**Background**

We make consumer electronics for travel and photo retailers, who ask for a compact foldable camera quadcopter. Their customers are hikers and families who want aerial pictures but won't carry a case. Below 250 g, many countries ask much less of the pilot. We have a tool room, plastics, rubber, sheet-metal, die-casting and machining shops and board assembly. Our suppliers cover forgings, extrusions, springs, composites, optics, motors and cells.

**Goals**

- Take-off mass under 250 g with battery; aim for 245 g.
- Hover for 20 minutes (0.33 h) in still air, on 37 W from a 7.4 V nominal battery, which suits our pack test line.
- Full thrust at least 2.5 times the weight, for gusty days.
- Folded, with propellers on, no more than 165 x 130 x 75 mm.
- Folds and opens by hand, without tools, for 3,000 cycles. The arms must not move in flight.
- 1080p video at 30 frames a second, free of visible rotor vibration. The view tilts from 10 degrees above level to straight down.
- Holds its position outdoors and over an indoor floor.

**Constraints**

- 100,000 a year.
- Factory cost of 70 dollars, without the remote control.
- The user changes the battery in the field without tools, and a broken propeller with one small hand tool.
- The battery charges at 5 V through a USB Type-C socket. Video is stored on a removable microSD card.
- Dry weather, 0 to 40 °C, including standing on the ground with the camera running.
- It lands on flat ground without a pad. The camera stays at least 8 mm clear of the surface at every tilt.

---

**What the 250 g line leaves**

I start with energy. Hovering on 37 W for 0.33 h takes 12.2 Wh. Two 3.7 V, 1,700 mAh pouch cells hold 12.6 Wh and weigh 64 g, so a quarter of the craft is spoken for.

At 245 g each rotor lifts 0.60 N. With a 132 mm propeller the ideal power is 2.5 W a rotor. I count on 5.6 mN m at 7,800 rpm, which is 4.6 W at the shaft and 18 W for four. The motors' losses and the electronics have the rest of the 37 W. A 100 mm propeller would fold more easily, but ideal power rises by 32 %, and the hover drops to about 15 minutes. The big propeller stays.

It sits directly on a 1306 brushless outrunner of 9.5 g. Geared brushed motors cost less, but brushes wear and gears waste power. At 5 A and 3.5 mN m/A, less losses, the motor gives about 16 mN m. I estimate 13,000 rpm and 1.75 N from that, or 7 N in all: 2.9 times the weight. Four motors at 5 A draw 20 A; the cells can give 25 A (15C).

**Four arms along one body**

The motors stand 199 mm apart in front, 178 behind and 153 from front to rear, which leaves about 21 mm between front and rear propeller discs. Fixed arms fail at once: 199 plus a motor pod is 217 mm, against 130 allowed. Arms that fold at one height also fail. The folded rear motor lies where the front arm leaves its hinge, so the two would collide.

So the arms fold on two levels. The rear arms' undersides lie 8.7 mm above the ground, the front arms' at 39. The top of a folded rear rotor is at 36.1, so the front beam passes 2.9 mm above it. The rear arms must fold first. Each swings 110 degrees about a vertical axis.

A one-piece propeller, laid lengthwise, would reach 66 mm behind the folded front motor and make the package 195 mm long; laid crosswise, it would be far too wide. Each blade therefore turns on a shoulder screw 5 mm from the rotor axis. The 2.2 x 5 shoulder seats on the metal bell, so tightening doesn't clamp the nylon. The user changes a blade by undoing the two screws.

The front arms need legs to reach the ground; the tail stands on two feet under the belly. The camera's lowest corner, part-way through its tilt, is then about 9 mm up.

**A hinge that the shells hold shut**

I want no separate hinge brackets. The body is three PC-ABS shells: upper shell, frame and belly. A front arm's eye is trapped between frame and upper shell, a rear one between belly and frame, each on a 2 x 14 steel pin. Thrust on the front arm makes 1.75 N x 84 mm = 0.15 N m. Over the 8 mm between the eye's roof and its seat that is about 19 N, and the pin presses on the upper shell with some 5 MPa.

A snap moulded into the arm would be cheapest, but it rubs on the same edge for 3,000 cycles. I use a greased acetal cam under a coil spring. Its two ridges drop into notches 1.2 mm deep, whose ramps each take 30 degrees of turn. Each notch lies 6 degrees beyond the arm's stop, so the cam keeps pulling the arm against it. With 13 N, and no friction, it holds 13 x 1.2 / 0.524 = 30 mN m. I estimate that flight would ask 29 if the motor's reaction of 16 pulled the arm towards its fold, and only friction would then give a margin. So each rotor turns the way that presses its arm onto the open stop, and slows down without braking, which would turn the reaction round. That leaves the cam 29 - 16 = 13. The spring pushes the arm upwards, as thrust does, so no play is taken up in flight.

The same springs push the shells apart. The front shell screws therefore stand 10 mm from the pins, and a rib ties each pin's upper socket to the nearest screw boss.

Arms, legs and blades are PA6-GF30, for stiffness. Carbon tubes would be stiffer, but each needs bonded ends, 400,000 arms a year, and the cost aim rules that out. In the legs, carbon would also screen the antennas that I put there.

**Keeping rotor buzz out of the picture**

A three-axis gimbal steadies best, but it adds two more drives with their mass and cost. At 70 dollars I take one tilt axis with a 2 g servo. Even 10 g held 5 mm off the axis asks 0.5 mN m; the servo is rated at 10. It turns the head from 15 degrees up to 90 down.

Rotors in hover shake the body at 130 Hz. The camera with its mount, about 12 g, hangs on four silicone cups of 0.17 N/mm each. That puts its vertical mode near 38 Hz and lets through about a tenth of the vertical shake. I estimate the other modes at 14 and 62 Hz; the last lets through about 0.3. Two washer-head screws catch the camera if a cup tears.

**Pack, boards and leads**

The pack slides in from the tail on a tray, and its end cap is the tail of the body. A sprung latch under the cap opens with 5.3 N of thumb force. The pack carries its own protection, charger and USB socket. Four blades join it to a contact board with fuses for 24 A.

The flight board lies on the deck above the pack, with the motor drives. The video board lies in the belly, with the card slot at its front edge, flow and range sensors looking down, and the processor over an aluminium heat sink and vents. The satellite receiver sits under the nose roof, but with its compass only about 25 mm from the supply leads.

Three phase leads run through each arm and out of the back of its eye, with a slack loop for the fold. The front arms also carry an antenna coax.

**Building 100,000 a year**

At this volume all the rigid plastic parts are injection moulded, with walls of about 1 mm and draft along one main direction. The frame needs a slide for the two nose ports, the belly one for the card slot and air inlets. The heat sink is stamped from strip.

Motors, leads and covers go on the arms first. The camera is hung in the frame, and the front arms are lowered over their pins. The belly is filled with its boards, tray and rear arms. It is held 45 mm below the frame while its leads are plugged, then screwed on. The other leads are soldered or plugged on the open flight board, and the upper shell closes it. Its screws are reached from below with the pack out, so service runs the same way backwards.

**Where it stands**

- Mass: missed on present figures. My budget is 245 g, but the pieces add up to about 249 g, and cables and board copper may add 4 to 9 g. The first article must be weighed before anyone sells it as under 250 g. With those it may reach 258 g, so at least 9 g must come out of the shells and boards, which costs stiffness. Which walls can give it has to be worked out, and the model below doesn't have it yet. The mass and the heat bar its release.
- Hover on 37 W at 7.4 V: missed with a landing reserve; the 37 W is to be tested. 12.6 Wh / 37 W is 20 minutes only to an empty pack; with a fifth kept for landing it is 16. Twenty would need 12.2 / 0.8 = 15.3 Wh and some 14 g more of cells, which the mass can't bear: will the buyer take 16?
- Thrust: 2.9 times the weight at 245 g and 2.8 at 258, by estimate; to be tested.
- Folded size: met, about 147 x 110 x 67 mm of the 165 x 130 x 75 allowed, with the blades laid along the body. The rear rotors' inner blades then lie about 1 mm from the belly.
- Folding by hand: met, as about 50 mN m moves an arm, under 1 N at its motor. Arms still in flight: to be tested. The cam holds 30 mN m by sum, and I estimate that flight asks 13 of it, as the motors press the arms onto their stops. The spring's 13 N also rests on my estimate of how far the shells spread under the springs, and a folding arm would drop the craft.
- 3,000 cycles: to be tested.
- Tilt: met, 15 up and 90 down against 10 and 90. Camera clearance: met, 9 mm against 8. Landing on flat ground: legs and feet end level; to be tested.
- 1080p at 30 frames: met by the chosen sensor and processor. Freedom from visible vibration: to be tested; how far the 62 Hz mode shakes the view must be worked out.
- Holding position: to be tested, once the field of 20 A at the compass has been worked out.
- Battery change: met, 5.3 N by thumb. Blade change: met, two screws with one driver. Charging: met, 5 V into the pack's USB Type-C socket. Video storage: met, the microSD card stands 2 mm out of the belly.
- 0 to 40 °C: to be tested. On the ground, without rotor wash, the video processor's heat sink may run some 50 K above the air. At 40 °C that is 90 °C, close under the cells, so a sensor beside the processor throttles it and the radio on the ground. Whether the camera then keeps running, as it must, and the cells stay below the 60 °C usual for pouch cells has to be tested. First a larger heat sink and a heat shield under the pack must be worked out; the model has neither.
- Cost: not costed; parts and assembly must be priced against the 70 dollars. The single tilt axis, the moulded arms, the hinges without brackets and one set of cam, spring and pin for all four corners serve it.

design.py (build123d, millimetres) builds the pieces and their assembly, and ends with product, the parts list, where each made piece names the folder of its shop programs. Its other words: bodies: what moves as one, the first standing still; joins: how the copies of a body hold; joints: a tree, each at 0 in the pose drawn; after: joints that move first; holds_by: the pair that keeps a setting, or hand, or load; stops: copies that meet at the end of a range; followers: pushed along until they touch; springs: their two ends; cables: drawn only; order: each copy with the way it comes from, and how far; show: about six seconds of the product at work; comes_out: pulls right out; yearly: how many are made in a year; spec: the ratings, loads, sizes and flows of such a product; drives: what moves each axis; tools: tool points with their payload; balances: it walks, flies, swims or balances. Part 1 of 3:

FILE: design.py
"""Compact foldable camera quadcopter. x to the right, y towards the tail, z up; millimetres and degrees."""
import math
from functools import cache

from build123d import *


# ---------------------------------------------------------------- sizes
WALL, SKIN = 1.2, 1.0  # what carries the arms and screws, and what only covers
DRAFT = 1.0
RIB_DRAFT = 0.6
PILOT, CLEAR, BOSS, HEAD_ROOM = 1.4, 1.9, 4.0, 3.6  # for 1.7 thread-forming screws

# Body plan, right half, at PLAN_Z: x, y, corner radius, lean of the wall that follows
PLAN_Z, TAIL_Y = 50, 86
PLAN = [(0, -51.2, 120, 2), (18.6, -50.3, 4, 3), (29.2, -39.6, 5, 2.5), (32.6, -20, 60, 2.5), (34.6, 3.6, 6, 3), (23.3, 18.5, 3, 7), (18.9, TAIL_Y, 1.3, 0.6)]
# Roof: y, height of the crown, half width of the spine, fall over the band, fall at the shoulder's edge
ROOF = [(-54, 54.8, 17.7, 2.0, 4.6), (-29, 57.5, 18.5, 2.3, 4.8), (-4, 57.4, 18.9, 2.4, 5.0), (21, 54.8, 18.5, 2.9, 7.0), (46, 51.0, 17.7, 3.3, 10.5), (71, 46.4, 16.9, 3.6, 12.5), (96, 41.3, 16.0, 3.7, 13.0)]
CROWN, BAND, ROOF_HALF, ROOF_SKIN, ROOF_EDGE, REVEAL = 0.7, 4.5, 37, 1.15, 1.1, 0.25
DECK_Z, NOSE_DECK_Z, STEP_Y, DECK_T = 36.5, 46.2, -17.2, 1.35  # undersides
FRONT_SEAM_Z, REAR_SEAM_Z, SHOULDER_Z = 49.8, 38.6, 22
UPPER_SEAM = [(-60, 52.8), (-49.5, 52.8), (-40, FRONT_SEAM_Z), (16, FRONT_SEAM_Z), (34, REAR_SEAM_Z), (100, REAR_SEAM_Z)]
BELLY_SEAM = [(26, DECK_Z), (46, SHOULDER_Z), (100, SHOULDER_Z)]
LOWER_SEAM = [(-60, 45.8), (-49.1, 45.8), (-47.6, 43.3), (-44, 41.5), (-37, 40.2), (-20, DECK_Z), *BELLY_SEAM]
SHOULDER = [(18, 53.6, 1.5), (33.6, 66.8, 2), (32.9, 79.8, 2), (22.4, 85.6, 1.5), (18, 85.6, 1.5)]
SHOULDER_TOP = [(40, 24.7, 1), (23.4, 28.5, 3), (20, 37, 1)]  # x, z, radius: it sweeps up into the flank
PORT_X, PORT_Z, PORT_D, PORT_FACE, LENS_L = 24.5, 46.6, 5.1, -42.9, 5.3
PORT_SEAT = PORT_FACE + LENS_L
SCOOP, SCOOP_RISE = [(-54, 10.2), (PORT_FACE - 0.6, 6.7), (PORT_FACE + 0.4, 5.9)], 0.2  # y and diameter of the dish round a port
SHELL_SCREWS = [(24.5, -15, NOSE_DECK_Z, WALL), (19.8, 18, DECK_Z, DECK_T), (11, 78, DECK_Z, DECK_T)]  # x, y, underside and thickness of the deck
SHELL_WELL = HEAD_ROOM + 2 * SKIN  # the front screws sit in wells in the step between the decks, and hold the shells shut against the hinge springs
POCKET_WALL = [(18.7, 3.2, 0.5), (20.3, 3.2, 0.5), (23, 14.4, 0.5), (21.4, 14.9, 0.5)]  # behind the folded front arm
WIRE_WINDOW, WIRE_SLOT = (0, -6.5, 25, 15), (18.2, 69.5, 2.8, 7)  # x, y, width, length

# Belly
BELLY_Z, BELLY_KNEE, BELLY_TUCK, BELLY_WALL = 3, 10, 2.0, 1.1
BELLY_PLAN = [(22.6, -15, 3), (24.2, 26, 60), (25.0, 46, 30), (22.4, TAIL_Y + 0.2, 1.3)]
BELLY_SCREWS, BELLY_BOSS_Z, BELLY_BOSS = [(17, -9), (18.5, 79)], 11.5, 5.8
STOP_RIBS = [[(17.9, 81), (19.1, 81), (19.1, 86), (17.9, 86)], [(16.3, 80), (17.2, 80.9), (12.9, 86), (11.3, 86)]]  # they brace the bosses that stop the rear arms
FOOT_X, FOOT_Y, LUG_RIB, LUG_RIB_Y = 12, 70, 1.2, 1.7
TRAY_Z, TRAY_Y, TRAY_SCREWS, TRAY_FOOT = 11.9, (9, 75), [(11, 14), (11, 52)], 1.5
VIDEO_Z, VIDEO_T, VIDEO_Y, VIDEO_HALF = 8, 1.0, (-12, 58), 13.5
CHIP_Y, FLOW_Y, BUTTON_Y, BUTTON_D = 33, 8, 53, 6.6
SINK_Z, SINK_T, SINK_HALF, SINK_L, SINK_PEG, SINK_FIN = 5.2, 0.5, 15.8, 26, 10.5, 5
VENT_ROWS, RANGER, CHIP, THERMAL_PAD = (22.5, 33, 43.5, 65), (6.5, 6), (14, 1.5), (12, 1)
INLET, INLET_PITCH = (18, 2.2, 12), 3.5  # z, width, height
SWITCH_H = 2.5  # C&K PTS810
CARD, CARD_Y = (12, 11.4, 1.4), -5.6  # microSD socket, its mouth to the front
CONTACT_Y, CONTACT_T, CONTACT_HALF, CONTACT_Z = 4, 1.6, 21.8, (15, 36.3)
FLIGHT_Z, FLIGHT_T, FLIGHT_Y, FLIGHT_HALF, FLIGHT_SCREWS = 40.3, 1.0, (4, 65), 17.5, [(14.3, 7.2), (14.3, 61.8)]
PHASE_X, PHASE_Y, SUPPLY_PAD, CONTACT_PAD_Z = (6.5, 8.5, 10.5), (6.5, 62.5), (2.5, 8), 30.2
FLIGHT_PLUGS = {"receiver": (14, 28.5), "video": (-14, 29), "lamps": (0, 25), "antenna": (-7.3, 34.4)}
VIDEO_PLUGS = {"camera": (-7.5, -8.5), "servo": (2, -8.5), "flight": (0, -2.2), "antenna": (10, -2)}
GPS_Y, GPS_SIZE, GPS_EAR, SHIELD_T, SHIELD_HALF, SHIELD_H, SHIELD_EAR = -32, 15, 12.4, 0.2, 8.1, 3.2, 4.4

# Battery pack but for its cap
CELL, CELL_PAD, CELL_GAP, CELL_TAB = (28, 68, 8.2), (14, 12, 2), 1.3, (4, 0.2)
PACK_KEY_X, PACK_KEY_L = 8.1, 12
PACK_Y, PACK_Z, PACK_W, PACK_H, PACK_WALL, PACK_DRAFT = 8.5, 24.3, 31.8, 21.2, 0.9, 0.5  # at its narrow end the sleeve leaves the cells 10 % to swell
CAP_Y, CAP_END, CAP_Z, CAP_WALL = TAIL_Y + 0.5, 94.5, 6, 1.1
CAP_FRONT = [(20.5, CAP_Z, 1.5), (22.0, 10, 8), (22.3, SHOULDER_Z, 30), (20.1, 39.7, 1.5), (16.4, 42.7, 1.5), (0, 43.6, 150)]
CAP_BACK = [(17.2, CAP_Z + 1.2, 1.5), (18.5, 11, 8), (18.8, SHOULDER_Z, 30), (17.2, 38.8, 1.5), (15.0, 40.9, 1.5), (0, 41.7, 150)]
CAP_GRIP, CAP_SCREWS = (21.8, 15.5, 11), [(18.6, 15.5), (-18.6, 15.5), (0, 39)]  # the finger pads' half width, z and height; x, z
PACK_BOARD, PACK_BOARD_Y, PACK_BOARD_T, CELL_Y, TAB_X, PLUG_PITCH, SOCKET = (28.2, 17.8), 14.2, 1.0, 18, 9, 2.5, (12, 5.6)
BULKHEAD_X, BULKHEAD_T, BULKHEAD_BOSS, BULKHEAD_GAP, CHARGE_LAMP = 11.5, 1.1, 3.2, 8.4, (9.2, 7)
THERMISTOR, THERMISTOR_X, THERMISTOR_PITCH = (50, 3.6, 0.5), 12.9, 1.8
USB, USB_UP = (8.94, 3.26), 6  # USB Type-C receptacle
LATCH_W, LATCH_SILL, LATCH_LIFT, LATCH_TOP, LATCH_SPRING, LATCH_TAB_Z, LATCH_BARB, GUARD_X = 7, 9.5, 1.6, 16, 8, 3, 1.1, 7
LATCH_Y, LATCH_T, LATCH_SPRING_Y, LATCH_COIL, LATCH_FREE = CAP_Y + SKIN + 0.1, 1.5, 90.6, (3.6, 0.4), 10.5  # 3.2 N at rest, 5.3 N to open

# Arms: u runs from the hinge along the beam, v to its left on the right-hand arms
FOLD, EYE_R, ARM_WALL, POD_R, POD_H, POD_FLOOR, COVER_T, COVER_LIP = 110, 6.5, 1.1, 8.9, 9.2, 1.6, 1.1, 0.98
# flanks: v of the beam's sides; z, eye, top: heights of the underside, the eye and the beam's two ends; step: where the top changes height at the root; ramp: how far before the motor it has come down to the pod;
# wires: the side that the leads take; screws: the cover's; rotor, turn: the propeller's angle at rest and its hand, by which the motor's reaction presses the arm onto its open stop
FRONT = dict(hinge=(26.5, -5), heading=-26, fold=FOLD, motor=(84.2, -5.9), flanks=(-7.2, 2.7), taper=0, z=39, eye=49.5, top=(52.1, 50.4), step=(15.6, 3.4, -31), ramp=12.2, wires=1, screws=((25, -4.6, -1), (68, 0.1, 1)), rotor=52, turn=1)
REAR = dict(hinge=(28, 73), heading=35, fold=-FOLD, motor=(69.1, -8.1), flanks=(-8.8, -1.5), taper=0.7, z=8.7, eye=21.7, top=(20.8, 19.2), step=(10.5, 1.8, 0), ramp=9.3, wires=-1, screws=((21, -4.1, 1), (50, -4.6, 1)), rotor=-46, turn=-1)
ROOT_RISE, COVER_START = [(6.9, -0.9), (7.3, 1.4), (13, 1.4), (16.5, 0)], 7.6  # the front arms' underside: u, z
LEG_HOLLOW, ANTENNA, ROOT_WEB, ROOT_RIBS = (3.7, 4.2), (2.4, 0.5, 28), -1.2, (6.3, 10.8, 15.2)
# The rear leads' notch runs round the cam's barrel and leaves square to the eye, past a round nose: u, v, radius
REAR_NOTCH = [(0.5, 3.6, 0.4), (0.5, 5.05, 0.4), (-1.9, 5.05, 1.5), (-4.2, 3.4, 1.1), (-6.2, 6, 0.4), (-9, 6, 0.4), (-9, 0.2, 0.4), (-5.7, 2.1, 0.9), (-3, 2.1, 0.6), (-1.3, 3.6, 1.5)]
SPIGOT_H, SPIGOT_PLAY, SPIGOT_LEAN = 6.2, 0.1, (0.6, 0.6, 11.2, 5.7)  # the leg's top, in the pod
# Leg: height, middle (u, v) from the motor's axis, size; the first two sections are the leg's, the last three its shoulder's on the pod
LEG, LEG_TURN = [(0, -1.6, -2.9, 6.6, 6.8), (FRONT["z"], 5.9, -1.5, 7.4, 8.2), (43.7, 6.6, -1.7, 7.6, 8.5), (48, 4.2, -1.1, 7.6, 7.6)], -14
# Hinge, measured down from the top of the eye
PIN_D, PIN_L, PIN_DOWN, PIN_PLAY, SEAT_D, SEAT_DOWN, PIN_RIBS = 2, 14, 12, 0.5, 10.8, 8.2, 9.6
CAM_D, CAM_W, CAM_HUB, CAM_T, CAM_EAR, CAM_PLAY = 8.6, 2.4, 5, 1.4, 5.5, 0.1
CAM_RISE, CAM_TIP, CAM_RAMP = 1.2, 4, 30  # depth of a notch, and the angles of half its floor and of each ramp
CAM_LEAD = 6  # each notch lies so far beyond its stop: the cam draws the arm home over the last 24 degrees, and about 50 mN m move it
# Ramps, ears, journal and pin are greased with PTFE-filled silicone grease
CAM_LIFT = CAM_RISE * CAM_LEAD / CAM_RAMP
SPRING_D, SPRING_WIRE, SPRING_L, SPRING_FREE = 4.8, 0.6, round(SEAT_DOWN - WALL - CAM_T - 0.1 - CAM_LIFT, 2), 8.2  # 13 N at home, 18 N between the notches, once the shells have given

# Rotors, measured up from the pod
BELL_D, RING_Z, BELL_Z, MOTOR_PCD, MOTOR_SHAFT = 17.5, (0.4, 9.8), 12.6, 9.4, 2
PIVOT, HUB_R, HUB_BASE_T, BLADE_T, BLADE_PLAY, HUB_Z = 5, 3.2, 1.2, 2.0, 0.1, 18.2
BAR_Z = BELL_Z + HUB_BASE_T + BLADE_T + 2 * BLADE_PLAY
BLADE_SHOULDER, BLADE_THREAD = (2.2, 5), 2.2  # of the screws on which the blades turn
BLADE_SWING = 121  # until the root meets the hub
BLADE_Z = BELL_Z + HUB_BASE_T + BLADE_PLAY + BLADE_T / 2
# Blade: distance from the pivot, leading edge (y, z), trailing edge (y, z), thickness
BLADE = [(2.4, 1.8, 0.1, -1.8, -0.1, 1.2), (6, 4.0, 1.1, -3.7, -0.5, 1.4), (10, 5.2, 2.2, -6.0, -1.4, 1.4), (15, 5.7, 2.6, -7.9, -2.2, 1.3), (20, 5.9, 2.7, -8.3, -2.2, 1.25),
         (27, 5.9, 2.5, -7.4, -1.9, 1.15), (35, 5.7, 2.2, -6.3, -1.4, 1.1), (44, 5.3, 1.8, -5.1, -1.0, 1.0), (52, 4.8, 1.4, -4.0, -0.6, 1.0), (57, 4.1, 1.1, -3.4, -0.4, 0.95),
         (59.6, 2.9, 0.8, -3.0, -0.2, 0.95), (61, 0.8, 0.5, -2.4, 0, 0.9)]
BLADE_EDGE, BLADE_NOSE = 0.85, 0.35  # the edges are rounded, not sharp
BLADE_CAMBER, BLADE_STEPS, BLADE_SCREW_HEAD, MOTOR_SCREW_HEAD = 0.035, [0, 0.12, 0.35, 0.7, 1], (2.8, 0.55), (2.8, 0.8)

# Camera, measured from the tilt axis
TILT_Y, TILT_Z, TILT = -41, 22.2, (-15, 90)
HEAD_W, HEAD_H, HEAD_R, HEAD_FACE, HEAD_BACK, HEAD_WALL = 24.4, 17.2, 6.2, 10.3, 13.4, 1.1
WINDOW, LENS_D, TRUNNION_D, TRUNNION_RING = (18.4, 12.8, 3.2, 1.5), 8, 13.6, (15.6, 1.2)
JOURNAL_D, JOURNAL_X, CABLE_ANGLE, SPLINE_TEETH = 7, 11, 22, 12
CHEEK_X, CHEEK_R, CHEEK_SCREW = (13.5, 19.5), 8.5, (12.7, 14)
SERVO, SERVO_TOP, SPLINE_D, SPLINE_L = (13.5, 16, 8.2), 9.3, 3.9, 4.2
HEAD_SCREWS, HEAD_PEGS, PEG_D = [(-7.2, 4.0), (-7.2, -4.0), (5.5, -6.7)], [(5.5, 6.2), (-1, -6.2)], 1.4
PLATE_Z, DAMPER_X, DAMPER_Y, DAMPER_NECK, DAMPER_D, DAMPER_BORE = 39.2, 14.3, (-40, -23), 2.5, 7.2, 1.4
KEEPER_Y, KEEPER_D, KEEPER_HEAD, KEEPER_Z = -31.5, 3.6, 6, NOSE_DECK_Z + WALL + 0.8

SUB, CUT = Mode.SUBTRACT, Mode.INTERSECT
LOW = (Align.CENTER, Align.CENTER, Align.MIN)
HIGH = (Align.CENTER, Align.CENTER, Align.MAX)
ALONG_Y = Plane((0, 0, 0), (1, 0, 0), (0, -1, 0))  # sketches in x, z; heights are -y


# ---------------------------------------------------------------- sketches and features
def tan(degrees):
    return math.tan(math.radians(degrees))


def belt(circles, inset=0):
    """The face inside a belt laid anticlockwise round circles (x, y, r); a negative r is a hollow."""
    rings = [(Vector(x, y), r - inset) for x, y, r in circles]
    runs = []
    for (a, ra), (b, rb) in zip(rings, rings[1:] + rings[:1]):
        way = math.atan2((b - a).Y, (b - a).X) - math.acos((ra - rb) / (b - a).length)
        out = Vector(math.cos(way), math.sin(way))
        runs.append((a + out * ra, b + out * rb))
    edges = []
    for (_, came), (start, end) in zip(runs[-1:] + runs[:-1], runs):
        edges += [Edge.make_tangent_arc(start, start - end, came), Edge.make_line(start, end)]
    return Face(Wire(edges))


def rounded(corners, insets=0):
    """The circles that round a polygon (x, y, r), anticlockwise, whose sides are moved in by insets."""
    insets = insets if isinstance(insets, list) else [insets] * len(corners)
    spots, circles = [Vector(*c[:2]) for c in corners], []
    for k, corner in enumerate(corners):
        a, b = (spots[k] - spots[k - 1]).normalized(), (spots[(k + 1) % len(spots)] - spots[k]).normalized()
        turn = a.X * b.Y - a.Y * b.X
        r = max(corner[2] - min(insets[k - 1], insets[k]), 0.3) if turn > 0 else -max(corner[2] + insets[k], 0.3)
        centre = spots[k] + (b * (insets[k - 1] + r) - a * (insets[k] + r)) / turn
        circles.append((centre.X, centre.Y, r))
    return circles


def both(half):
    """A polygon from its right half."""
    return [*half, *((-c[0], *c[1:]) for c in reversed(half) if c[0])]


def pairs(spots):
    return [(side * x, *rest) for x, *rest in spots for side in (1, -1)]


def oblong(x, y, w, h, r=0.4):
    return [(x + sx * w / 2, y + sy * h / 2, r) for sx, sy in ((1, -1), (1, 1), (-1, 1), (-1, -1))]


def stack(levels, mode=Mode.ADD, plane=Plane.XY):
    """A ruled loft through (height, face)."""
    return loft([plane.offset(z) * face for z, face in levels], ruled=True, mode=mode)


def pad(corners, z0, z1, draft=DRAFT, mode=Mode.ADD, plane=Plane.XY, inset=0):
    """A rounded polygon at z0 that narrows towards z1."""
    return stack([(z0, belt(rounded(corners, inset))), (z1, belt(rounded(corners, inset + abs(z1 - z0) * tan(draft))))], mode, plane)


def post(x, y, d, z0, z1, draft=RIB_DRAFT, mode=Mode.ADD, plane=Plane.XY):
    """A round post or hole, d across at z0, that narrows towards z1."""
    foot = Plane(plane.from_local_coords((x, y, z0)), plane.x_dir, plane.z_dir * (1 if z1 > z0 else -1))
    tip = d / 2 - abs(z1 - z0) * tan(draft)
    solid = Solid.make_cone(d / 2, tip, abs(z1 - z0), foot) if draft else Solid.make_cylinder(d / 2, abs(z1 - z0), foot)
    return add(solid, mode=mode)


def bore(x, y, d, z0, z1, lead=0.25, plane=Plane.XY):
    """A cored hole from its mouth at z0, with a lead-in."""
    post(x, y, d, z0, z1, 0, SUB, plane)
    post(x, y, d + 2 * lead, z0, z0 + math.copysign(lead * 1.5, z1 - z0), 45, SUB, plane)


def across(points, mode=Mode.ADD, plane=Plane.YZ, half=60):
    """A side profile, drawn right across the piece."""
    return extrude(plane * Face(Wire.make_polygon(points)), half, both=True, mode=mode)


def below(line, mode=Mode.ADD, plane=Plane.YZ, half=60):
    return across([*line, (line[-1][0], -60), (line[0][0], -60)], mode, plane, half)


def above(line, mode=Mode.ADD, plane=Plane.YZ, half=60):
    return across([*line, (line[-1][0], 120), (line[0][0], 120)], mode, plane, half)


def turned(points, axis=Axis.Z, mode=Mode.ADD):
    """A profile (r, z) revolved about an upright axis."""
    return revolve(Pos(axis.position) * (Plane.XZ * Face(Wire.make_polygon(points))), axis, mode=mode)


def star(d, teeth, depth):
    """A serrated spline's section."""
    return Face(Wire.make_polygon([Vector(d / 2 - depth * (k % 2), 0).rotate(Axis.Z, 180 * k / teeth) for k in range(2 * teeth)]))


# ---------------------------------------------------------------- body
def body_plan(z, inset=0):
    leans = [c[3] for c in PLAN] + [c[3] for c in PLAN[-2::-1]]
    return belt(rounded(both(PLAN), [inset + (z - PLAN_Z) * tan(lean) for lean in leans]))


@cache
def flank(inset=0):
    with BuildPart() as body:
        stack([(z, body_plan(z, inset)) for z in (SHOULDER_Z - 2, 60)])
    return body.part


def arch(y, half):
    """A section of the roof through the points (x, z) of its right half."""
    line = [Vector(x, y, z) for x, z in sorted(both(half))]
    return Face(Wire([Edge.make_spline(line), *Wire.make_polygon([line[-1], (line[-1].X, y, 15), (line[0].X, y, 15), line[0]], close=False).edges()]))


@cache
def canopy(inset=0):
    """All that lies under the roof and inside the flanks."""
    rows = [(y, top - CROWN - inset * ROOF_SKIN / SKIN, *rest) for y, top, *rest in ROOF]
    with BuildPart() as body:
        loft([arch(y, [(0, z + 1.3 * band), (spine - 5, z + 0.85 * band), (spine, z), (spine + BAND, z - band), (ROOF_HALF - 8, z - (band + edge) / 2 - 0.3), (ROOF_HALF, z - edge - 0.4)])
              for y, z, spine, band, edge in rows])
        add(flank(inset), mode=CUT)
        if not inset:
            fillet([e for e in body.edges() if e.bounding_box().min.Z > DECK_Z], ROOF_EDGE)
        loft([arch(y, [(0, z + CROWN), (spine, z), (ROOF_HALF + 1, z - 2.2 * CROWN)]) for y, z, spine, *_ in rows], mode=CUT)
    return body.part


def pin_socket(x, y, z, top):
    """Keeps out of a shell's room the ribbed boss that takes the top of a hinge pin and the thrust of the eye."""
    post(x, y, 4.6, z, top, -RIB_DRAFT, SUB)
    pad(oblong(x, y, PIN_RIBS, DECK_T, 0.35), z, top, -RIB_DRAFT, SUB)
    pad(oblong(x, y, DECK_T, PIN_RIBS, 0.35), z, top, -RIB_DRAFT, SUB)


def socket_tie(socket, boss, z, top):
    """Keeps out of a shell's room the rib that leads the hinge spring's push from a socket's rib to the nearest screw's boss."""
    stack([(h, belt([(*end, SKIN / 2 + (h - z) * tan(RIB_DRAFT)) for end in (socket, boss)])) for h in (z, top)], SUB)


def pin_hole(x, y, eye):
    bore(x, y, PIN_D + 0.04, eye + 0.05, eye + PIN_L - PIN_DOWN + PIN_PLAY, 0.3)


@cache
def make_upper_shell():
    with BuildPart() as room:
        add(canopy(SKIN))
        below(UPPER_SEAM)
        for x, y, z, t in pairs(SHELL_SCREWS):  # screw bosses
            post(x, y, BOSS, z + t, 60, -RIB_DRAFT, SUB)
        for (x, y), screw in zip(pairs([FRONT["hinge"]]), pairs(SHELL_SCREWS[:1])):
            pin_socket(x, y, FRONT["eye"] + 0.05, 60)
            socket_tie((x, y - PIN_RIBS / 2 + WALL), screw[:2], FRONT_SEAM_Z, 60)
    with BuildPart() as shell:
        add(canopy())
        add(room.part, mode=SUB)
        for x, y, z, t in pairs(SHELL_SCREWS):
            bore(x, y, PILOT, z + t, z + 5.7)
        for x, y in pairs([FRONT["hinge"]]):
            pin_hole(x, y, FRONT["eye"])
    return shell.part


def arm_point(arm, u, v, side=1, fold=0):
    """Where a point of an arm lies in the plan."""
    p = Vector(*arm["hinge"]) + Vector(u, v).rotate(Axis.Z, arm["heading"] + fold)
    return side * p.X, p.Y


def arm_plan(arm):
    """The circles round which an arm's outline is laid."""
    (u, v), (near, far) = arm["motor"], arm["flanks"]

    def blend(flank_v, r, way):
        centre = flank_v + way * r
        return u - math.sqrt((POD_R + r + 0.02) ** 2 - (centre - v) ** 2), centre, -r

    pod = (u, v, POD_R)
    if arm is FRONT:
        return [(0, 0, EYE_R), (15, near + 12, 12), blend(near, 5, -1), pod, blend(far, 8, 1), (20, far + 8, -8)]
    return [(0, 0, EYE_R), (9, near + 10, 10), blend(near, 8, -1), pod, blend(far - arm["taper"], 8, 1), (13, far + 4, -4), (-0.8, 7.7, 1.5)]


@cache
def arm_slot(front):
    """The way that an arm's root sweeps through a shell's wall; its ends are the hard stops, but the open rear arm stops on a screw boss."""
    with BuildPart() as slot:
        if front:
            lines = belt(arm_plan(FRONT), (ROOT_RISE[1][1] + 1.5) * tan(DRAFT)).edges().filter_by(GeomType.LINE)
            ends = [sorted((tuple(lines.sort_by_distance((8, v)).first @ t)[:2] for t in (0, 1))) for v in (-7, 5)]
            (a, b), (c, d) = [[arm_point(FRONT, p[0] + (q[0] - p[0]) * t, p[1] + (q[1] - p[1]) * t, fold=fold) for t in (0, 1.8)] for (p, q), fold in zip(ends, (0, FOLD))]
            pad([(*p, 0.4) for p in (a, b, (55, 20), d, c)], DECK_Z + DECK_T, 56, -RIB_DRAFT, inset=-0.06)
        else:
            stop = arm_point(REAR, 21.2, REAR["flanks"][0], fold=-FOLD)[1]
            pad([(40, stop, 0.4), (40, TAIL_Y - 3.2, 0.4), (19.5, TAIL_Y - 3.2, 0.4), (19.5, stop, 0.4)], REAR["z"] - 0.3, 42, -RIB_DRAFT)
        mirror(about=Plane.YZ)
    return slot.part


def detent(inner, outer, mode=Mode.ADD, plane=Plane.XY):
    """The cam's two ridges, or the notches that take them: a flat between helical ramps, under the plane and along its x."""
    steps = sorted(pairs([(CAM_TIP, -CAM_RISE), (CAM_TIP + 1.05 * CAM_RAMP, 0.05 * CAM_RISE)]))
    for turn in (0, 180):
        loft([plane * Rot(0, 0, turn + angle) * (Plane.XZ * Face(Wire.make_polygon([(inner, z), (outer, z), (outer, 0.5), (inner, 0.5)]))) for angle, z in steps], ruled=True, mode=mode)


def hinge_seat(arm, side, z):
    """The journal under an eye, with a pair of notches for each end of the fold."""
    x, y = arm_point(arm, 0, 0, side)
    top = arm["eye"] - SEAT_DOWN
    turned([(0, z), (SEAT_D / 2 + 0.04, z), (SEAT_D / 2 - 0.02, top - 0.3), (SEAT_D / 2 - 0.3, top), (0, top)], Axis((x, y, 0), (0, 0, 1)))
    lead = math.copysign(CAM_LEAD, arm["fold"])
    for fold in (-lead, arm["fold"] + lead):
        way = Vector(*arm_point(arm, 1, 0, side, fold)) - Vector(x, y)
        detent(CAM_HUB / 2 - 0.2, CAM_D / 2 + 0.25, SUB, Plane((x, y, top), way, (0, 0, 1)))
    bore(x, y, PIN_D + 0.04, top, arm["eye"] - PIN_DOWN, 0.3)  # the pin is captive between two blind holes


def core_out(x, y, z0, z1):
    """The ring that hollows a hinge seat from below."""
    turned([(2.1, z0 - 1), (4.3, z0 - 1), (4.2, z1), (2.2, z1)], Axis((x, y, 0), (0, 0, 1)), SUB)


@cache
def shoulders(inset=0):
    """The rear shoulders, over the rear hinges."""
    along = Plane((0, REAR["hinge"][1], 0), Vector(1, 0).rotate(Axis.Z, 3.7), Vector(0, -1).rotate(Axis.Z, 3.7))
    with BuildPart() as body:
        pad(SHOULDER, SHOULDER_Z - inset, 33, 3, inset=inset - inset * tan(3))
        extrude(along * belt(rounded([*SHOULDER_TOP[::-1], (40, 40, 1)], -inset)), 30, both=True, mode=SUB)
        if not inset:
            walls = body.faces().filter_by(lambda f: abs(f.normal_at().Z) < 0.1).edges()
            fillet([e for e in walls if SHOULDER_Z + 1 < e.bounding_box().min.Z and e.center().X > 24.5], 0.7)
        mirror(about=Plane.YZ)
    return body.part


def deck_line(share):
    """Side view of the two decks and the step between them: their underside (0), middle or top (1)."""
    nose, main = NOSE_DECK_Z + share * WALL, DECK_Z + share * DECK_T
    return [(-60, nose), (STEP_Y + share * DECK_T - 0.2, nose), (STEP_Y + share * DECK_T, main), (100, main)]


def battery_way():
    """The opening in the frame's tail through which the pack slides."""
    pad(oblong(0, TAIL_Y, PACK_W + 0.8, 6), DECK_Z, SHOULDER_Z - 1, -DRAFT)


def port_bore(x, mode, wall=0):
    """A nose port with its dish, the lens's seat and the lamp's way; or the sleeve round it."""
    dish = [(0, SCOOP[0][0]), *[(d / 2 + wall, y) for y, d in SCOOP], (0, SCOOP[-1][0])]
    middle = Pos(x, 0, PORT_Z + SCOOP_RISE)
    revolve(middle * Face(Wire.make_polygon(dish)), Axis(middle.position, (0, 1, 0)), mode=mode)
    post(x, PORT_Z, PORT_D + 0.04 + 2 * wall, -PORT_SEAT - 1.5 * wall, -PORT_FACE, -RIB_DRAFT, mode, ALONG_Y)
    if not wall:
        post(x, PORT_Z, 4.1, -PORT_SEAT + 1, -PORT_SEAT - 3.5, RIB_DRAFT, mode, ALONG_Y)


def pack_top(y, way=1):
    """The top (or bottom) of the pack's tapered sleeve."""
    return PACK_Z + way * (PACK_H / 2 - (CAP_Y - y) * tan(PACK_DRAFT))


@cache
def make_frame():
    with BuildPart() as upper_room:
        stack([(60, body_plan(PLAN_Z + 0.6, WALL + 0.15)), (DECK_Z, body_plan(PLAN_Z + 0.6, WALL + 0.38))])
        below(deck_line(1), SUB)
        for x, y, z, t in pairs(SHELL_SCREWS[:1]):
            post(x, y, SHELL_WELL, DECK_Z, z + t, RIB_DRAFT, SUB)
    with BuildPart() as lower_room:
        add(flank(WALL))
        above(deck_line(0), SUB)
        for x, y, z, t in pairs(SHELL_SCREWS[:1]):
            post(x, y, SHELL_WELL, DECK_Z, z + t, -RIB_DRAFT, SUB)
        add(shoulders(WALL))
        battery_way()
    with BuildPart() as ports:
        for side in (1, -1):
            port_bore(side * PORT_X, Mode.ADD, SKIN)
    with BuildPart() as reveal:  # the shadow line under the upper shell
        above([(y, z - REVEAL) for y, z in UPPER_SEAM])
        add(flank(REVEAL), mode=SUB)
    with BuildPart() as rooms:
        add([upper_room.part, lower_room.part])
        below([(60, SHOULDER_Z), (90, SHOULDER_Z)])
        add(ports.part, mode=SUB)
        for (x, y), screw in zip(pairs([REAR["hinge"]]), pairs(BELLY_SCREWS[1:])):
            pin_socket(x, y, REAR["eye"] + 0.05, 31)
            socket_tie((x - math.copysign(PIN_RIBS / 2 - WALL, x), y), screw, SHOULDER_Z, DECK_Z + 0.5)
    with BuildPart() as rails:  # they guide the top of the pack
        for x, y in pairs([(6, (PACK_Y + TAIL_Y) / 2)]):
            pad(oblong(x, y, 1.45, TAIL_Y - PACK_Y - 4), DECK_Z + 0.5, DECK_Z - 3)
        below([(y, pack_top(y) + 0.25) for y in (0, 90)], SUB)
    with BuildPart() as frame:
        add(flank())
        above(UPPER_SEAM, SUB)
        add(reveal.part, mode=SUB)
        below(LOWER_SEAM, SUB)
        add(shoulders())
        for x, y in pairs([REAR["hinge"]]):
            post(x, y, 9.7, SHOULDER_Z + 0.5, REAR["eye"], 0)
        add(rooms.part, mode=SUB)
        add(arm_slot(True), mode=SUB)
        add(rails.part)
        for side in (1, -1):
            port_bore(side * PORT_X, SUB)
            # all that follows lies inside
            pad(oblong(side * PORT_X, PORT_SEAT + 4.9, 4.6, 7), NOSE_DECK_Z - 0.1, NOSE_DECK_Z + 1.3, 0, SUB)
            x, y = arm_point(FRONT, 0, 0, side)
            hinge_seat(FRONT, side, DECK_Z + 1)
            core_out(x, y, DECK_Z, FRONT["eye"] - SEAT_DOWN - CAM_RISE - SKIN)
            pad([(side * x, *rest) for x, *rest in POCKET_WALL][::side], DECK_Z + 1, FRONT["eye"] - 1, RIB_DRAFT)
            pin_hole(*arm_point(REAR, 0, 0, side), REAR["eye"])
            pad(oblong(side * WIRE_SLOT[0], *WIRE_SLOT[1:], 1), DECK_Z - 0.1, REAR_SEAM_Z + 0.1, 0, SUB)
        with BuildSketch(Plane.XY.offset(DECK_Z)):
            with Locations(WIRE_WINDOW[:2]):
                RectangleRounded(*WIRE_WINDOW[2:], 2)
            with Locations((0, sum(FLIGHT_Y) / 2)), GridLocations(11.5, 12, 3, 4):  # cooling air for the flight board
                RectangleRounded(7.5, 9.5, 1.5)
            with Locations((0, FLIGHT_Y[1] + 6.5)), GridLocations(0, 11.5, 1, 2):
                RectangleRounded(7.5, 9.5, 1.5)
            with Locations(*pairs([(11.5, FLIGHT_Y[1] + 4.5)])):
                RectangleRounded(6, 8, 1.5)
        extrude(amount=DECK_T, mode=SUB)
        for x, y, z, t in pairs(SHELL_SCREWS[:1]):
            post(x, y, HEAD_ROOM, DECK_Z, z, RIB_DRAFT, SUB)
        for x, y, z, t in pairs(SHELL_SCREWS):
            post(x, y, CLEAR, z - 0.1, z + t + 0.1, 0, SUB)
        for x, y in pairs(BELLY_SCREWS):
            post(x, y, BOSS + 0.2, DECK_Z + 0.5, BELLY_BOSS_Z)
            bore(x, y, PILOT, BELLY_BOSS_Z, BELLY_BOSS_Z + 5.4)
            post(x, y, 2.2, REAR_SEAM_Z + 0.1, BELLY_BOSS_Z + 8, RIB_DRAFT, SUB)  # cored out from above
        for x, y in pairs(FLIGHT_SCREWS):
            post(x, y, BOSS, DECK_Z + 1, FLIGHT_Z)
            bore(x, y, PILOT, FLIGHT_Z, DECK_Z - 0.1)
        for y, back in ((GPS_Y - GPS_EAR, 0), (GPS_Y + GPS_EAR, 1)):
            pad(oblong(0, y + back / 2, BOSS, BOSS + back, 1.9 - back), NOSE_DECK_Z + 0.5, NOSE_DECK_Z - 3.6)
            bore(0, y, PILOT, NOSE_DECK_Z + WALL, NOSE_DECK_Z - 3.7)
        with BuildSketch(Plane.XY.offset(NOSE_DECK_Z)):
            with Locations((0, GPS_Y)):
                RectangleRounded(GPS_SIZE - 3, GPS_SIZE + 1, 2)
            with Locations(*pairs([(DAMPER_X, KEEPER_Y)])):
                Circle(KEEPER_D / 2 + 0.6)
        extrude(amount=WALL, mode=SUB)
        for x, y in pairs([(DAMPER_X, y) for y in DAMPER_Y]):
            bore(x, y, DAMPER_D, NOSE_DECK_Z + WALL, NOSE_DECK_Z - 0.1)
    return frame.part


@cache
def tub(inset=0):
    """The belly's body: tucked in towards the floor, but for its square tail."""
    def level(z, tuck):
        lean = inset + (SHOULDER_Z - z) * tan(DRAFT)
        return z, belt(rounded(both(BELLY_PLAN), [lean + tuck * (k != len(BELLY_PLAN) - 1) for k in range(2 * len(BELLY_PLAN))]))

    with BuildPart() as body:
        stack([level(BELLY_Z + inset, BELLY_TUCK * (1 - inset / (BELLY_KNEE - BELLY_Z))), level(BELLY_KNEE, 0), level(DECK_Z + 2 + inset, 0)])
    return body.part


def lug_plan(side, inset=0):
    """The lug under a rear eye."""
    x, y = REAR["hinge"]
    circles = [(side * 22.8, y - 6.5, 1.8), (side * x, y, EYE_R - 0.2), (side * 22.8, y + 6.5, 1.8)]
    return belt(circles[::side], inset)


@cache
def belly_notches():
    """Notches in the belly's rim: for the pack, its latch and the camera's cables."""
    with BuildPart() as notches:
        pad(oblong(0, TAIL_Y + 1, PACK_W + 0.8, 5.4), PACK_Z - PACK_H / 2 - 0.2, 42, -DRAFT)
        pad(oblong(0, TAIL_Y + 1, LATCH_W + 0.6, 5), LATCH_SILL, 15, -DRAFT)
        pad(oblong(-10, BELLY_PLAN[0][1], 6, 6), 26, 42, -DRAFT)
    return notches.part


def front_slots(mode):
    """The way in for a microSD card, 11 x 1, and over it, behind the camera, the inlets for cooling air."""
    for slot in [(0, VIDEO_Z - 0.8, 13, 2.2), *[(INLET_PITCH * k, *INLET) for k in range(-3, 4)]]:
        pad(oblong(*slot, 0.6), 20, -VIDEO_Y[0], DRAFT, mode, ALONG_Y)


@cache
def make_belly():
    floor, ribs = BELLY_Z + BELLY_WALL, [REAR["hinge"][1] + way * LUG_RIB_Y for way in (1, -1)]
    with BuildPart() as room:
        add(tub(BELLY_WALL))
        for y in ribs:  # they tie the two hinge lugs together across the floor
            pad(oblong(0, y, 52, LUG_RIB, 0.3), REAR["z"] - 0.4, BELLY_Z, -RIB_DRAFT, SUB)
        for x, y in pairs([(CONTACT_HALF, CONTACT_Y - 0.85), (CONTACT_HALF, CONTACT_Y + CONTACT_T + 0.85)]):  # the contact board's slots
            pad(oblong(x, y, 5.4, 1.75, 0.6), BELLY_Z, 31, RIB_DRAFT, SUB)
        for x, y in pairs([(CONTACT_HALF + 0.4, CONTACT_Y + CONTACT_T / 2)]):
            pad(oblong(x, y, 4.4, 3), BELLY_Z, CONTACT_Z[0], RIB_DRAFT, SUB)
        for rib in STOP_RIBS:
            for side in (1, -1):
                pad([(side * x, y, 0.3) for x, y in rib][::side], BELLY_BOSS_Z - 0.3, BELLY_Z, -RIB_DRAFT, SUB)
    with BuildPart() as gussets:  # they carry those ribs on under the lugs
        for y in ribs:
            pad(oblong(0, y, 52, LUG_RIB + 0.1, 0.3), REAR["z"] - 2, BELLY_Z, RIB_DRAFT)
        below(sorted(pairs([(20.6, BELLY_Z), (26.6, BELLY_Z + 5)])), SUB, Plane.XZ, TAIL_Y)
    with BuildPart() as belly:
        add([tub(), gussets.part])
        add(room.part, mode=SUB)
        above([(-60, DECK_Z), *BELLY_SEAM], SUB)
        add([arm_slot(False), belly_notches()], mode=SUB)
        front_slots(SUB)
        for x, y in pairs(BELLY_SCREWS):
            post(x, y, BELLY_BOSS, BELLY_BOSS_Z, floor - 0.3, -RIB_DRAFT)
        for side in (1, -1):
            stack([(REAR["z"] - drop, lug_plan(side, inset)) for drop, inset in ((2.8, 1.2), (1.1, 0.02), (0.3, 0))])
            hinge_seat(REAR, side, REAR["z"] - 1)
            core_out(*arm_point(REAR, 0, 0, side), REAR["z"] - 2.8, REAR["eye"] - SEAT_DOWN - CAM_RISE - SKIN)
            pad(oblong(side * FOOT_X, FOOT_Y, 2.4, 10, 1.1), BELLY_Z + 0.5, 0, 6)
        for x, y in pairs(BELLY_SCREWS):
            post(x, y, HEAD_ROOM + 0.1, BELLY_Z - 0.1, BELLY_BOSS_Z - WALL, RIB_DRAFT, SUB)
            post(x, y, CLEAR, BELLY_Z, BELLY_BOSS_Z + 0.1, 0, SUB)
        for x, y in pairs(TRAY_SCREWS):
            post(x, y, BOSS, floor - 0.2, VIDEO_Z)
            bore(x, y, PILOT, VIDEO_Z, floor - 0.2)
        for x, y in pairs([(SINK_PEG, CHIP_Y)]):
            pad(oblong(x, y, 2.4, SINK_L - 4, 1), floor - 0.2, SINK_Z)
            post(x, y, 1.9, SINK_Z - 0.1, SINK_Z + 1.8, 3)
        for x, y in pairs([(14, TRAY_Y[1] - 8)]):
            post(x, y, 2.4, floor - 0.2, TRAY_Z)
        with BuildSketch(Plane.XY.offset(BELLY_Z)):
            with Locations(*[(0, y) for y in VENT_ROWS]), GridLocations(3, 0, 6, 1):
                SlotOverall(8.5, 1.4, rotation=90)
            with Locations((0, FLOW_Y)):
                Circle(3)
            with Locations(RANGER):
                RectangleRounded(3.6, 5.6, 1)
            with Locations((0, BUTTON_Y)):
                Circle(BUTTON_D / 2 + 0.2)
        extrude(amount=BELLY_WALL, mode=SUB)
        for x, y, *_ in pairs(SHELL_SCREWS[1:]):  # with the pack out, a driver reaches the upper shell's screws through these
            post(x, y, HEAD_ROOM - 0.2, BELLY_Z - 0.1, BELLY_KNEE, -RIB_DRAFT, SUB)
    return belly.part


@cache
def make_battery_tray():
    (front, rear), half, top = TRAY_Y, PACK_W / 2 + 1.6, TRAY_Z + SKIN
    with BuildPart() as runners:
        for x, y in pairs([(6, (front + rear) / 2)]):
            pad(oblong(x, y, 1.2, rear - front - 1), top - 0.2, top + 2)
        above([(0, top), (front + 3, pack_top(front + 3, -1) - 0.1), (90, pack_top(90, -1) - 0.1)], SUB)
    with BuildPart() as tray:
        pad(oblong(0, (front + rear) / 2, 2 * half, rear - front, 1), TRAY_Z, top)
        add(runners.part)
        near, far = [(PACK_W / 2 + 0.2 - (CAP_Y - y) * tan(PACK_DRAFT), y) for y in (front + 1.5, rear - 1.5)]
        for side in (1, -1):  # side rails, which follow the pack's taper and lead its socket onto the blades
            pad([(side * (x + t), y, 0.4) for (x, y), t in ((near, 0), (near, 1.1), (far, 1.1), (far, 0))][::side], top - 0.2, top + 3.6, RIB_DRAFT)
        with BuildSketch(Plane.XY.offset(TRAY_Z)):
            with Locations((0, (front + rear) / 2)), GridLocations(0, 10.5, 1, 6):
                RectangleRounded(9, 8.7, 1.2)
            with Locations(*pairs([(11, y) for y in (23, 33, 43, 60.5)])):
                RectangleRounded(7, 8.2, 1.2)
        extrude(amount=SKIN, mode=SUB)
        for x, y in pairs(TRAY_SCREWS):
            post(x, y, BELLY_BOSS, TRAY_Z + 0.2, VIDEO_Z + VIDEO_T, 2)
            post(x, y, HEAD_ROOM + 0.2, top, VIDEO_Z + VIDEO_T + TRAY_FOOT, 2, SUB)
            post(x, y, CLEAR, top, VIDEO_Z, 0, SUB)
    return tray.part


@cache
def make_port_lens():
    with BuildPart() as lens:
        with BuildSketch(Plane.XZ):
            with BuildLine():
                Polyline((PORT_D / 2, LENS_L - 0.6), (PORT_D / 2 - 0.04, 0), (1.55, 0), (1.52, LENS_L - 1), (0, LENS_L - 1), (0, LENS_L + 0.3))
                TangentArc((0, LENS_L + 0.3), (PORT_D / 2, LENS_L - 0.6), tangent=(1, 0))
            make_face()
        revolve(axis=Axis.Z)
    return lens.part


@cache
def make_button():
    """A clear silicone key; the status lamp shines through it."""
    with BuildPart() as button:
        r, top = BUTTON_D / 2, VIDEO_Z - SWITCH_H - 0.2 - BELLY_Z
        turned([(0, 0.1), (r - 0.4, 0.1), (r, 0.5), (r, BELLY_WALL), (r + 1.5, BELLY_WALL), (r + 1.5, BELLY_WALL + 0.8), (1.4, BELLY_WALL + 0.8), (1.2, top), (0, top)])
    return button.part


def channel(half, length, height, t, r):
    """A U of sheet along y."""
    outer, inner = rounded(oblong(0, height, 2 * half, 2 * height, r + t)), rounded(oblong(0, height, 2 * half, 2 * height, r + t), t)
    extrude(ALONG_Y * belt(outer), length / 2, both=True)
    extrude(ALONG_Y * belt(inner), length / 2, both=True, mode=SUB)
    split(bisect_by=Plane.XY.offset(height), keep=Keep.BOTTOM)


@cache
def make_heat_sink():
    with BuildPart() as sink:
        channel(SINK_HALF, SINK_L, SINK_FIN, SINK_T, SINK_T)
        with Locations(*pairs([(SINK_PEG, 0, SINK_T)])):
            Hole(1)
    return sink.part


@cache
def make_thermal_pad():
    """As cut; the processor squeezes it by a fifth, and it holds the heat sink down."""
    with BuildPart() as gap_pad:
        with BuildSketch():
            RectangleRounded(THERMAL_PAD[0], THERMAL_PAD[0], 0.5)
        extrude(amount=THERMAL_PAD[1])
    return gap_pad.part


@cache
def make_receiver_shield():
    with BuildPart() as shield:
        channel(SHIELD_HALF, GPS_SIZE, SHIELD_H, SHIELD_T, SHIELD_T)
        with BuildSketch():
            RectangleRounded(SHIELD_EAR, 2 * GPS_EAR + SHIELD_EAR, 1)
        extrude(amount=SHIELD_T)
        with Locations((0, GPS_EAR, SHIELD_T), (0, -GPS_EAR, SHIELD_T)):
            Hole(1)
    return shield.part


# ---------------------------------------------------------------- arms
def arm_floor(arm, rise=0):
    """Side view of an arm's underside."""
    return [(u, arm["z"] + z + rise) for u, z in ([(-20, ROOT_RISE[0][1]), *ROOT_RISE, (120, 0)] if arm is FRONT else [(-20, 0), (120, 0)])]


def arm_body(arm, inset=0):
    """Eye, beam and pod as one solid, or the room inside it."""
    u, z, (high, low), (start, run, skew) = arm["motor"][0], arm["z"], arm["top"], arm["step"]
    drop, pod = inset * WALL / ARM_WALL, z + POD_H - inset * POD_FLOOR / ARM_WALL
    root = Plane((start + inset / 2, sum(arm["flanks"]) / 2, -drop), Vector(1, 0).rotate(Axis.Z, skew), Vector(0, -1).rotate(Axis.Z, skew))
    far = high + (low - high) * 2
    with BuildPart() as body:
        stack([(h, belt(arm_plan(arm), inset + (h - z) * tan(RIB_DRAFT if inset else DRAFT))) for h in (z - inset - 1.5, z + 16)])
        top = [(-50, arm["eye"], 1), (0, arm["eye"], 1.6), (run * math.cos(math.radians(skew)), high, 1.6), (2 * (u - 12 - start), far, 1), (2 * u, 80, 1), (-50, 80, 1)]
        extrude(root * belt(rounded(top)), 80, both=True, mode=SUB)
        if not inset:
            sides = body.faces().filter_by(lambda f: abs(f.normal_at().Z) < 0.1).edges()
            fillet([e for e in body.faces().filter_by(lambda f: f.normal_at().Z > 0.3).edges() if e in sides], 0.9)
        above([(u - arm["ramp"] - inset - 10, pod + 6), (u - arm["ramp"] - inset, pod), (u + 20, pod)], SUB, Plane.XZ)
    return body.part


def cover_screws(arm):
    """Each of the cover's screws stands against one wall, and the leads pass it along the other."""
    return [(u, v) for u, v, _ in arm["screws"]]


def motor_screws(arm):
    return [tuple(Vector(*arm["motor"]) + Vector(MOTOR_PCD / 2, 0).rotate(Axis.Z, a))[:2] for a in (0, 120, 240)]


def wire_notch(arm, mode):
    """The leads' way out of the back of the eye."""
    side, heights = arm["wires"], (arm["z"] - 1.5, arm["eye"] - WALL - 0.05)
    if arm is FRONT:
        pad(oblong(-4, side * 4.3, 9, 1.45, 0.5), *heights, RIB_DRAFT, mode)
        pad(oblong(-5, side * 6, 6.4, 4, 0.5), *heights, RIB_DRAFT, mode)
    else:
        pad([(u, side * v, r) for u, v, r in REAR_NOTCH][::side], *heights, RIB_DRAFT, mode)

def cover_slab(arm, inset, start, draft, under=0):
    """The cover's plate, or the rebate that takes it."""
    with BuildPart() as slab:
        stack([(arm["z"] + h, belt(arm_plan(arm), inset + h * tan(draft))) for h in (-1, 3)])
        across([*arm_floor(arm, -under), *arm_floor(arm, COVER_T)[::-1]], CUT, Plane.XZ)
        split(bisect_by=Plane.YZ.offset(start))
    return slab.part


def leg_section(z, u, v, length, width):
    return z, Pos(*FRONT["motor"]) * Pos(u, v) * Rot(0, 0, LEG_TURN) * belt(rounded(oblong(0, 0, length, width, 2.2)))


def leg_top():
    """The plan of the leg's top: its own axes on the arm."""
    return Plane(Vector(*FRONT["motor"]) + Vector(*LEG[1][1:3]), Vector(1, 0).rotate(Axis.Z, LEG_TURN), (0, 0, 1))


def leg_spigot(top, play=0):
    """The wedge by which the leg stands in the pod and takes side loads off the cover; it leans with the leg."""
    z, section = FRONT["z"], oblong(0, 0, *LEG[1][3:], 1.2)
    with BuildPart() as spigot:
        stack([(z + h, belt(rounded(section, [h * tan(lean) - play for lean in SPIGOT_LEAN]))) for h in (0.5, top)], plane=leg_top())
        post(*FRONT["motor"], 2 * (POD_R - ARM_WALL - SPIGOT_PLAY + 1.5 * play), z, z + POD_H, mode=CUT)
    return spigot.part


def arm_piece(arm):
    (u, v), z, eye, side, floor = arm["motor"], arm["z"], arm["eye"], arm["wires"], POD_H - POD_FLOOR
    with BuildPart() as room:
        add(arm_body(arm, ARM_WALL))
        pad(oblong(-1.6, 0, 14.2, 7, 2.7), z - 2, eye, -RIB_DRAFT, SUB)  # the cam's barrel
        pad(oblong(5, side * ROOT_WEB, 4, 3.4, 0.3), z - 2, eye, -RIB_DRAFT, SUB)  # its nose, which closes the journal
        pad(oblong(-8, 0, 12, 24), z - 2, eye, -RIB_DRAFT, SUB)
        for x, y, wall in arm["screws"]:
            pad(oblong(x, y + wall * 1.5, 3.2, 6.2, 1.5), z - 2, z + 16, -RIB_DRAFT, SUB)
        for angle in (90, -90) if arm is FRONT else (90, 0, -90):  # the cover's seats in the pod
            pad(oblong(POD_R - 1.5, 0, 1.6, 1), z - 2, z + POD_H, -RIB_DRAFT, SUB, Plane((u, v, 0), Vector(1, 0).rotate(Axis.Z, angle), (0, 0, 1)))
        if arm is FRONT:
            pad(oblong((ROOT_RIBS[0] + ROOT_RIBS[-1]) / 2, ROOT_WEB, ROOT_RIBS[-1] - ROOT_RIBS[0] + 1.6, 1), z - 2, z + 16, -RIB_DRAFT, SUB)
            for x in ROOT_RIBS:  # they box the root where it meets its stop
                pad(oblong(x, ROOT_WEB - 3.5, 1, 7.4), z - 2, z + 16, -RIB_DRAFT, SUB)
            pad(oblong(1.8, 0.15, 12.2, 10.3, 2.2), z + 3.2, z + POD_H, -RIB_DRAFT, SUB, leg_top())  # the leg's socket
            add(leg_spigot(floor, SPIGOT_PLAY))
            pad(oblong(u + 2.5, v, 7.8, 3.4, 1.6), z + 2, z + floor, RIB_DRAFT)
            post(u, v, 4.5, z + 2, z + floor)
    with BuildPart() as piece:
        add(arm_body(arm))
        below(arm_floor(arm), SUB, Plane.XZ)
        if arm is FRONT:
            stack([leg_section(*row) for row in LEG[1:]])
        add(room.part, mode=SUB)
        if arm is FRONT:  # the groove along the root
            with Locations(Location((11.2, 2.7, eye), (0, 0, -11))):
                Box(7.5, 0.6, 0.4, mode=SUB)
        # all that follows lies inside
        add(cover_slab(arm, COVER_LIP, COVER_START, RIB_DRAFT, 0.5), mode=SUB)
        post(0, 0, SEAT_D + 0.24, z - 1.2, eye - SEAT_DOWN + 0.2, RIB_DRAFT, SUB)
        pad(oblong(5.6, side * 1.9, 3.6, 2.9, 0.3), z - 1.2, eye - SEAT_DOWN + 0.2, RIB_DRAFT, SUB)  # beside the nose the journal is open to the leads' way
        post(0, 0, CAM_HUB + 0.35, eye - SEAT_DOWN, eye - WALL, RIB_DRAFT, SUB)
        slot = oblong(0, 0, CAM_D + 0.3, CAM_W + CAM_PLAY, 0.5)  # it keys the cam's ears
        pad(slot, eye - SEAT_DOWN + CAM_LIFT, eye - WALL, RIB_DRAFT, SUB)
        stack([(eye - SEAT_DOWN + h, belt(rounded(slot, inset))) for h, inset in ((0.1, -0.3), (0.7, 0.05))], SUB)
        bore(0, 0, PIN_D + 0.06, eye - WALL, eye + 0.1, 0.2)
        wire_notch(arm, SUB)
        for x, y in cover_screws(arm):
            bore(x, y, 1.15, z + COVER_T, z + 5.6, 0.2)
        with BuildSketch(Plane.XY.offset(z + POD_H)):
            with Locations(*motor_screws(arm)):
                Circle(0.9)
            with Locations((u, v)):
                Circle(2.1)
            with Locations((u - 5.6, v)):
                RectangleRounded(3, 4.2, 0.6)
        extrude(amount=-POD_FLOOR - 0.1, mode=SUB)
    return piece.part


def leg_frame():
    """From the middle of the foot up along the leg."""
    foot, top = [Vector(*FRONT["motor"]) + Vector(u, v, z) for z, u, v, *_ in LEG[:2]]
    return Plane(foot, Vector(0, 1, 0).rotate(Axis.Z, LEG_TURN).cross(top - foot), top - foot), (top - foot).length


def leg_hollow(mode):
    plane, length = leg_frame()
    pad(oblong(0, 0, *LEG_HOLLOW, 0.6), 2.5, length + 9, -RIB_DRAFT, mode, plane)


def cover_piece(arm):
    with BuildPart() as cover:
        if arm is FRONT:
            stack([leg_section(*row) for row in LEG[:2]])
            fillet(cover.faces().sort_by(Axis.Z)[0].edges(), 1.5)
        add(cover_slab(arm, COVER_LIP + 0.1, COVER_START + 0.15, 4))
        if arm is FRONT:
            add(leg_spigot(SPIGOT_H))
            leg_hollow(SUB)
            pad(oblong(arm["motor"][0] + 3.2, arm["motor"][1] - 0.6, 5, 1.2), arm["z"] + COVER_T, arm["z"] + POD_H, -3, SUB)  # the coax's way
        with Locations(*[Location((x, y, arm["z"]), (180, 0, 0)) for x, y in cover_screws(arm)]):
            CounterSinkHole(0.8, 1.35, COVER_T + 0.1, 90)
    return cover.part


def left_hand(right):
    with BuildPart() as left:
        add(right)
        mirror(about=Plane.XZ, mode=Mode.REPLACE)
    return left.part


@cache
def make_front_arm_right():
    return arm_piece(FRONT)


@cache
def make_front_arm_left():
    return left_hand(make_front_arm_right())


@cache
def make_rear_arm_right():
    return arm_piece(REAR)


@cache
def make_rear_arm_left():
    return left_hand(make_rear_arm_right())


@cache
def make_leg_right():
    return cover_piece(FRONT)


@cache
def make_leg_left():
    return left_hand(make_leg_right())


@cache
def make_arm_cover_right():
    return cover_piece(REAR)


@cache
def make_arm_cover_left():
    return left_hand(make_arm_cover_right())


@cache
def make_hinge_cam():
    """Two ears, keyed in the eye at the radius of the ridges under them. z = 0 would be the top of the seat, if the ridges lay right down in their notches."""
    ear, hub = (CAM_D - CAM_HUB) / 2, 0.1
    with BuildPart() as ridges:
        detent(CAM_HUB / 2 + 0.1, CAM_D)
        pad(oblong(0, 0, CAM_D, CAM_W, 0.5), hub, -CAM_RISE - 1, RIB_DRAFT, CUT)
    with BuildPart() as cam:
        for x, y in pairs([((CAM_HUB + ear) / 2, 0)]):
            section = oblong(x, y, ear, CAM_W, 0.5)
            stack([(hub + h, belt(rounded(section, [draft + lead * (k % 2) for k in range(4)]))) for h, draft, lead in ((0, 0, 0), (CAM_EAR - 1, 0.05, 0), (CAM_EAR, 0.06, 0.55))])
        pad(oblong(0, 0, CAM_D - ear, CAM_W, 0.5), hub, hub + CAM_T, RIB_DRAFT)
        post(0, 0, CAM_HUB, hub, hub + CAM_T)
        add(ridges.part)
        bore(0, 0, PIN_D + 0.15, hub, hub + CAM_T + 0.1, 0.2)
    return cam.part


def coil(d, wire, length):
    with BuildPart() as spring:
        with BuildSketch():
            Circle(d / 2)
            Circle(d / 2 - wire, mode=SUB)
        extrude(amount=length)
    return spring.part


@cache
def make_hinge_spring():
    return coil(SPRING_D, SPRING_WIRE, SPRING_L)


# ---------------------------------------------------------------- propellers
def blade_line(x, ly, lz, ty, tz, t, way):
    """The upper (1), middle (0) or lower (-1) line of a blade's section, from the leading edge back."""
    ly, ty = ly - BLADE_NOSE, ty + BLADE_NOSE
    return [Vector(x, ly + (ty - ly) * s, lz + (tz - lz) * s + 4 * s * (1 - s) * BLADE_CAMBER * (ly - ty) + way * (BLADE_EDGE + (t - BLADE_EDGE) * f) / 2)
            for s, f in ((0, 0), (0.12, 0.72), (0.35, 1), (0.7, 0.75), (1, 0))]


@cache
def make_blade_ccw():
    def section(row):
        (up, middle, down), nose = [blade_line(*row, way) for way in (1, 0, -1)], Vector(0, BLADE_NOSE)
        return Face(Wire([Edge.make_spline(up, parameters=BLADE_STEPS), Edge.make_three_point_arc(up[-1], middle[-1] - nose, down[-1]),
                          Edge.make_spline(down, parameters=BLADE_STEPS).reversed(), Edge.make_three_point_arc(down[0], middle[0] + nose, up[0])]))

    with BuildPart() as blade:
        loft([section(row) for row in BLADE])
        with BuildSketch(Plane.XY.offset(-BLADE_T / 2)):
            Circle(HUB_R)
            with Locations((4, 0)):
                RectangleRounded(8, 4.6, 0.8)
        extrude(amount=BLADE_T)
        Cylinder(BLADE_SHOULDER[0] / 2 + 0.03, 2 * BLADE_T, mode=SUB)
    return blade.part


@cache
def make_blade_cw():
    return left_hand(make_blade_ccw())


@cache
def make_hub_base():
    with BuildPart() as base:
        extrude(belt([(PIVOT, 0, HUB_R - 0.1), (0, -3.9, 8), (-PIVOT, 0, HUB_R - 0.1), (0, 3.9, 8)]), HUB_BASE_T, dir=(0, 0, 1))
        post(0, 0, 3.1, HUB_BASE_T, BAR_Z - BELL_Z, 1)  # it keeps the bar off the blades
        for x in (PIVOT, -PIVOT):
            bore(x, 0, BLADE_SHOULDER[0] + 0.03, HUB_BASE_T, -0.1, 0.2)
        bore(0, 0, MOTOR_SHAFT + 0.05, 0, 1.2, 0.2)  # the pilot on the shaft
    return base.part


@cache
def make_hub_bar():
    """It ties the heads of the two blade screws together; their shoulders, not the nylon, take the tightening."""
    top, seat, (head, _) = HUB_Z - BAR_Z, BELL_Z + BLADE_SHOULDER[1] - BAR_Z, BLADE_SCREW_HEAD
    with BuildPart() as bosses:
        with Locations(*pairs([(PIVOT, 0)])):
            Cylinder(HUB_R, top, align=LOW)
        fillet(bosses.edges().group_by(Axis.Z)[-1], 0.45)
    with BuildPart() as bar:
        extrude(belt([(PIVOT, 0, HUB_R - 0.15), (0, 12.35, -10), (-PIVOT, 0, HUB_R - 0.15), (0, -12.35, -10)]), top - 0.6, dir=(0, 0, 1))
        fillet(bar.edges().group_by(Axis.Z)[-1], 0.45)
        add(bosses.part)
        for x in (PIVOT, -PIVOT):
            post(x, 0, head + 1.4, top, top - 0.15, 60, SUB)  # the dish round the screw's head
            post(x, 0, head + 0.15, top, seat, 0, SUB)
            post(x, 0, BLADE_SHOULDER[0] + 0.03, top, -0.1, 0, SUB)
    return bar.part


# ---------------------------------------------------------------- camera
def head_shell(way):
    """The front (1) or back (-1) half of the camera head, before its fittings."""
    section, depth = oblong(0, 0, HEAD_W, HEAD_H, HEAD_R), HEAD_FACE if way > 0 else HEAD_BACK
    pad(section, 0, way * depth, DRAFT, plane=ALONG_Y)
    fillet(faces().sort_by(Axis.Y)[0 if way > 0 else -1].edges(), 0.9 if way > 0 else 1.8)
    with BuildPart(mode=Mode.PRIVATE) as trunnions:
        Cylinder(TRUNNION_D / 2, 40, rotation=(0, 90, 0))
        (d, t), end = TRUNNION_RING, CHEEK_X[0] - 0.3
        for side in (1, -1):  # the ring beside each cheek
            ring = [(end - t - 0.1, 0), (end - t, d / 2 - 0.3), (end - t + 0.3, d / 2), (end - 0.3, d / 2), (end + 0.3, d / 2 - 0.6), (end + 0.3, 0)]
            revolve(Face(Wire.make_polygon([(side * x, r) for x, r in ring])), Axis.X)
        pad(oblong(0, 0, 2 * end, 30), 0, way * 9, RIB_DRAFT, CUT, ALONG_Y)
    add(trunnions.part)


def head_bores():
    for side in (1, -1):
        bore(0, 0, JOURNAL_D + 0.2, side * (CHEEK_X[0] - 0.3), side * 10.7, 0.3, Plane.YZ)
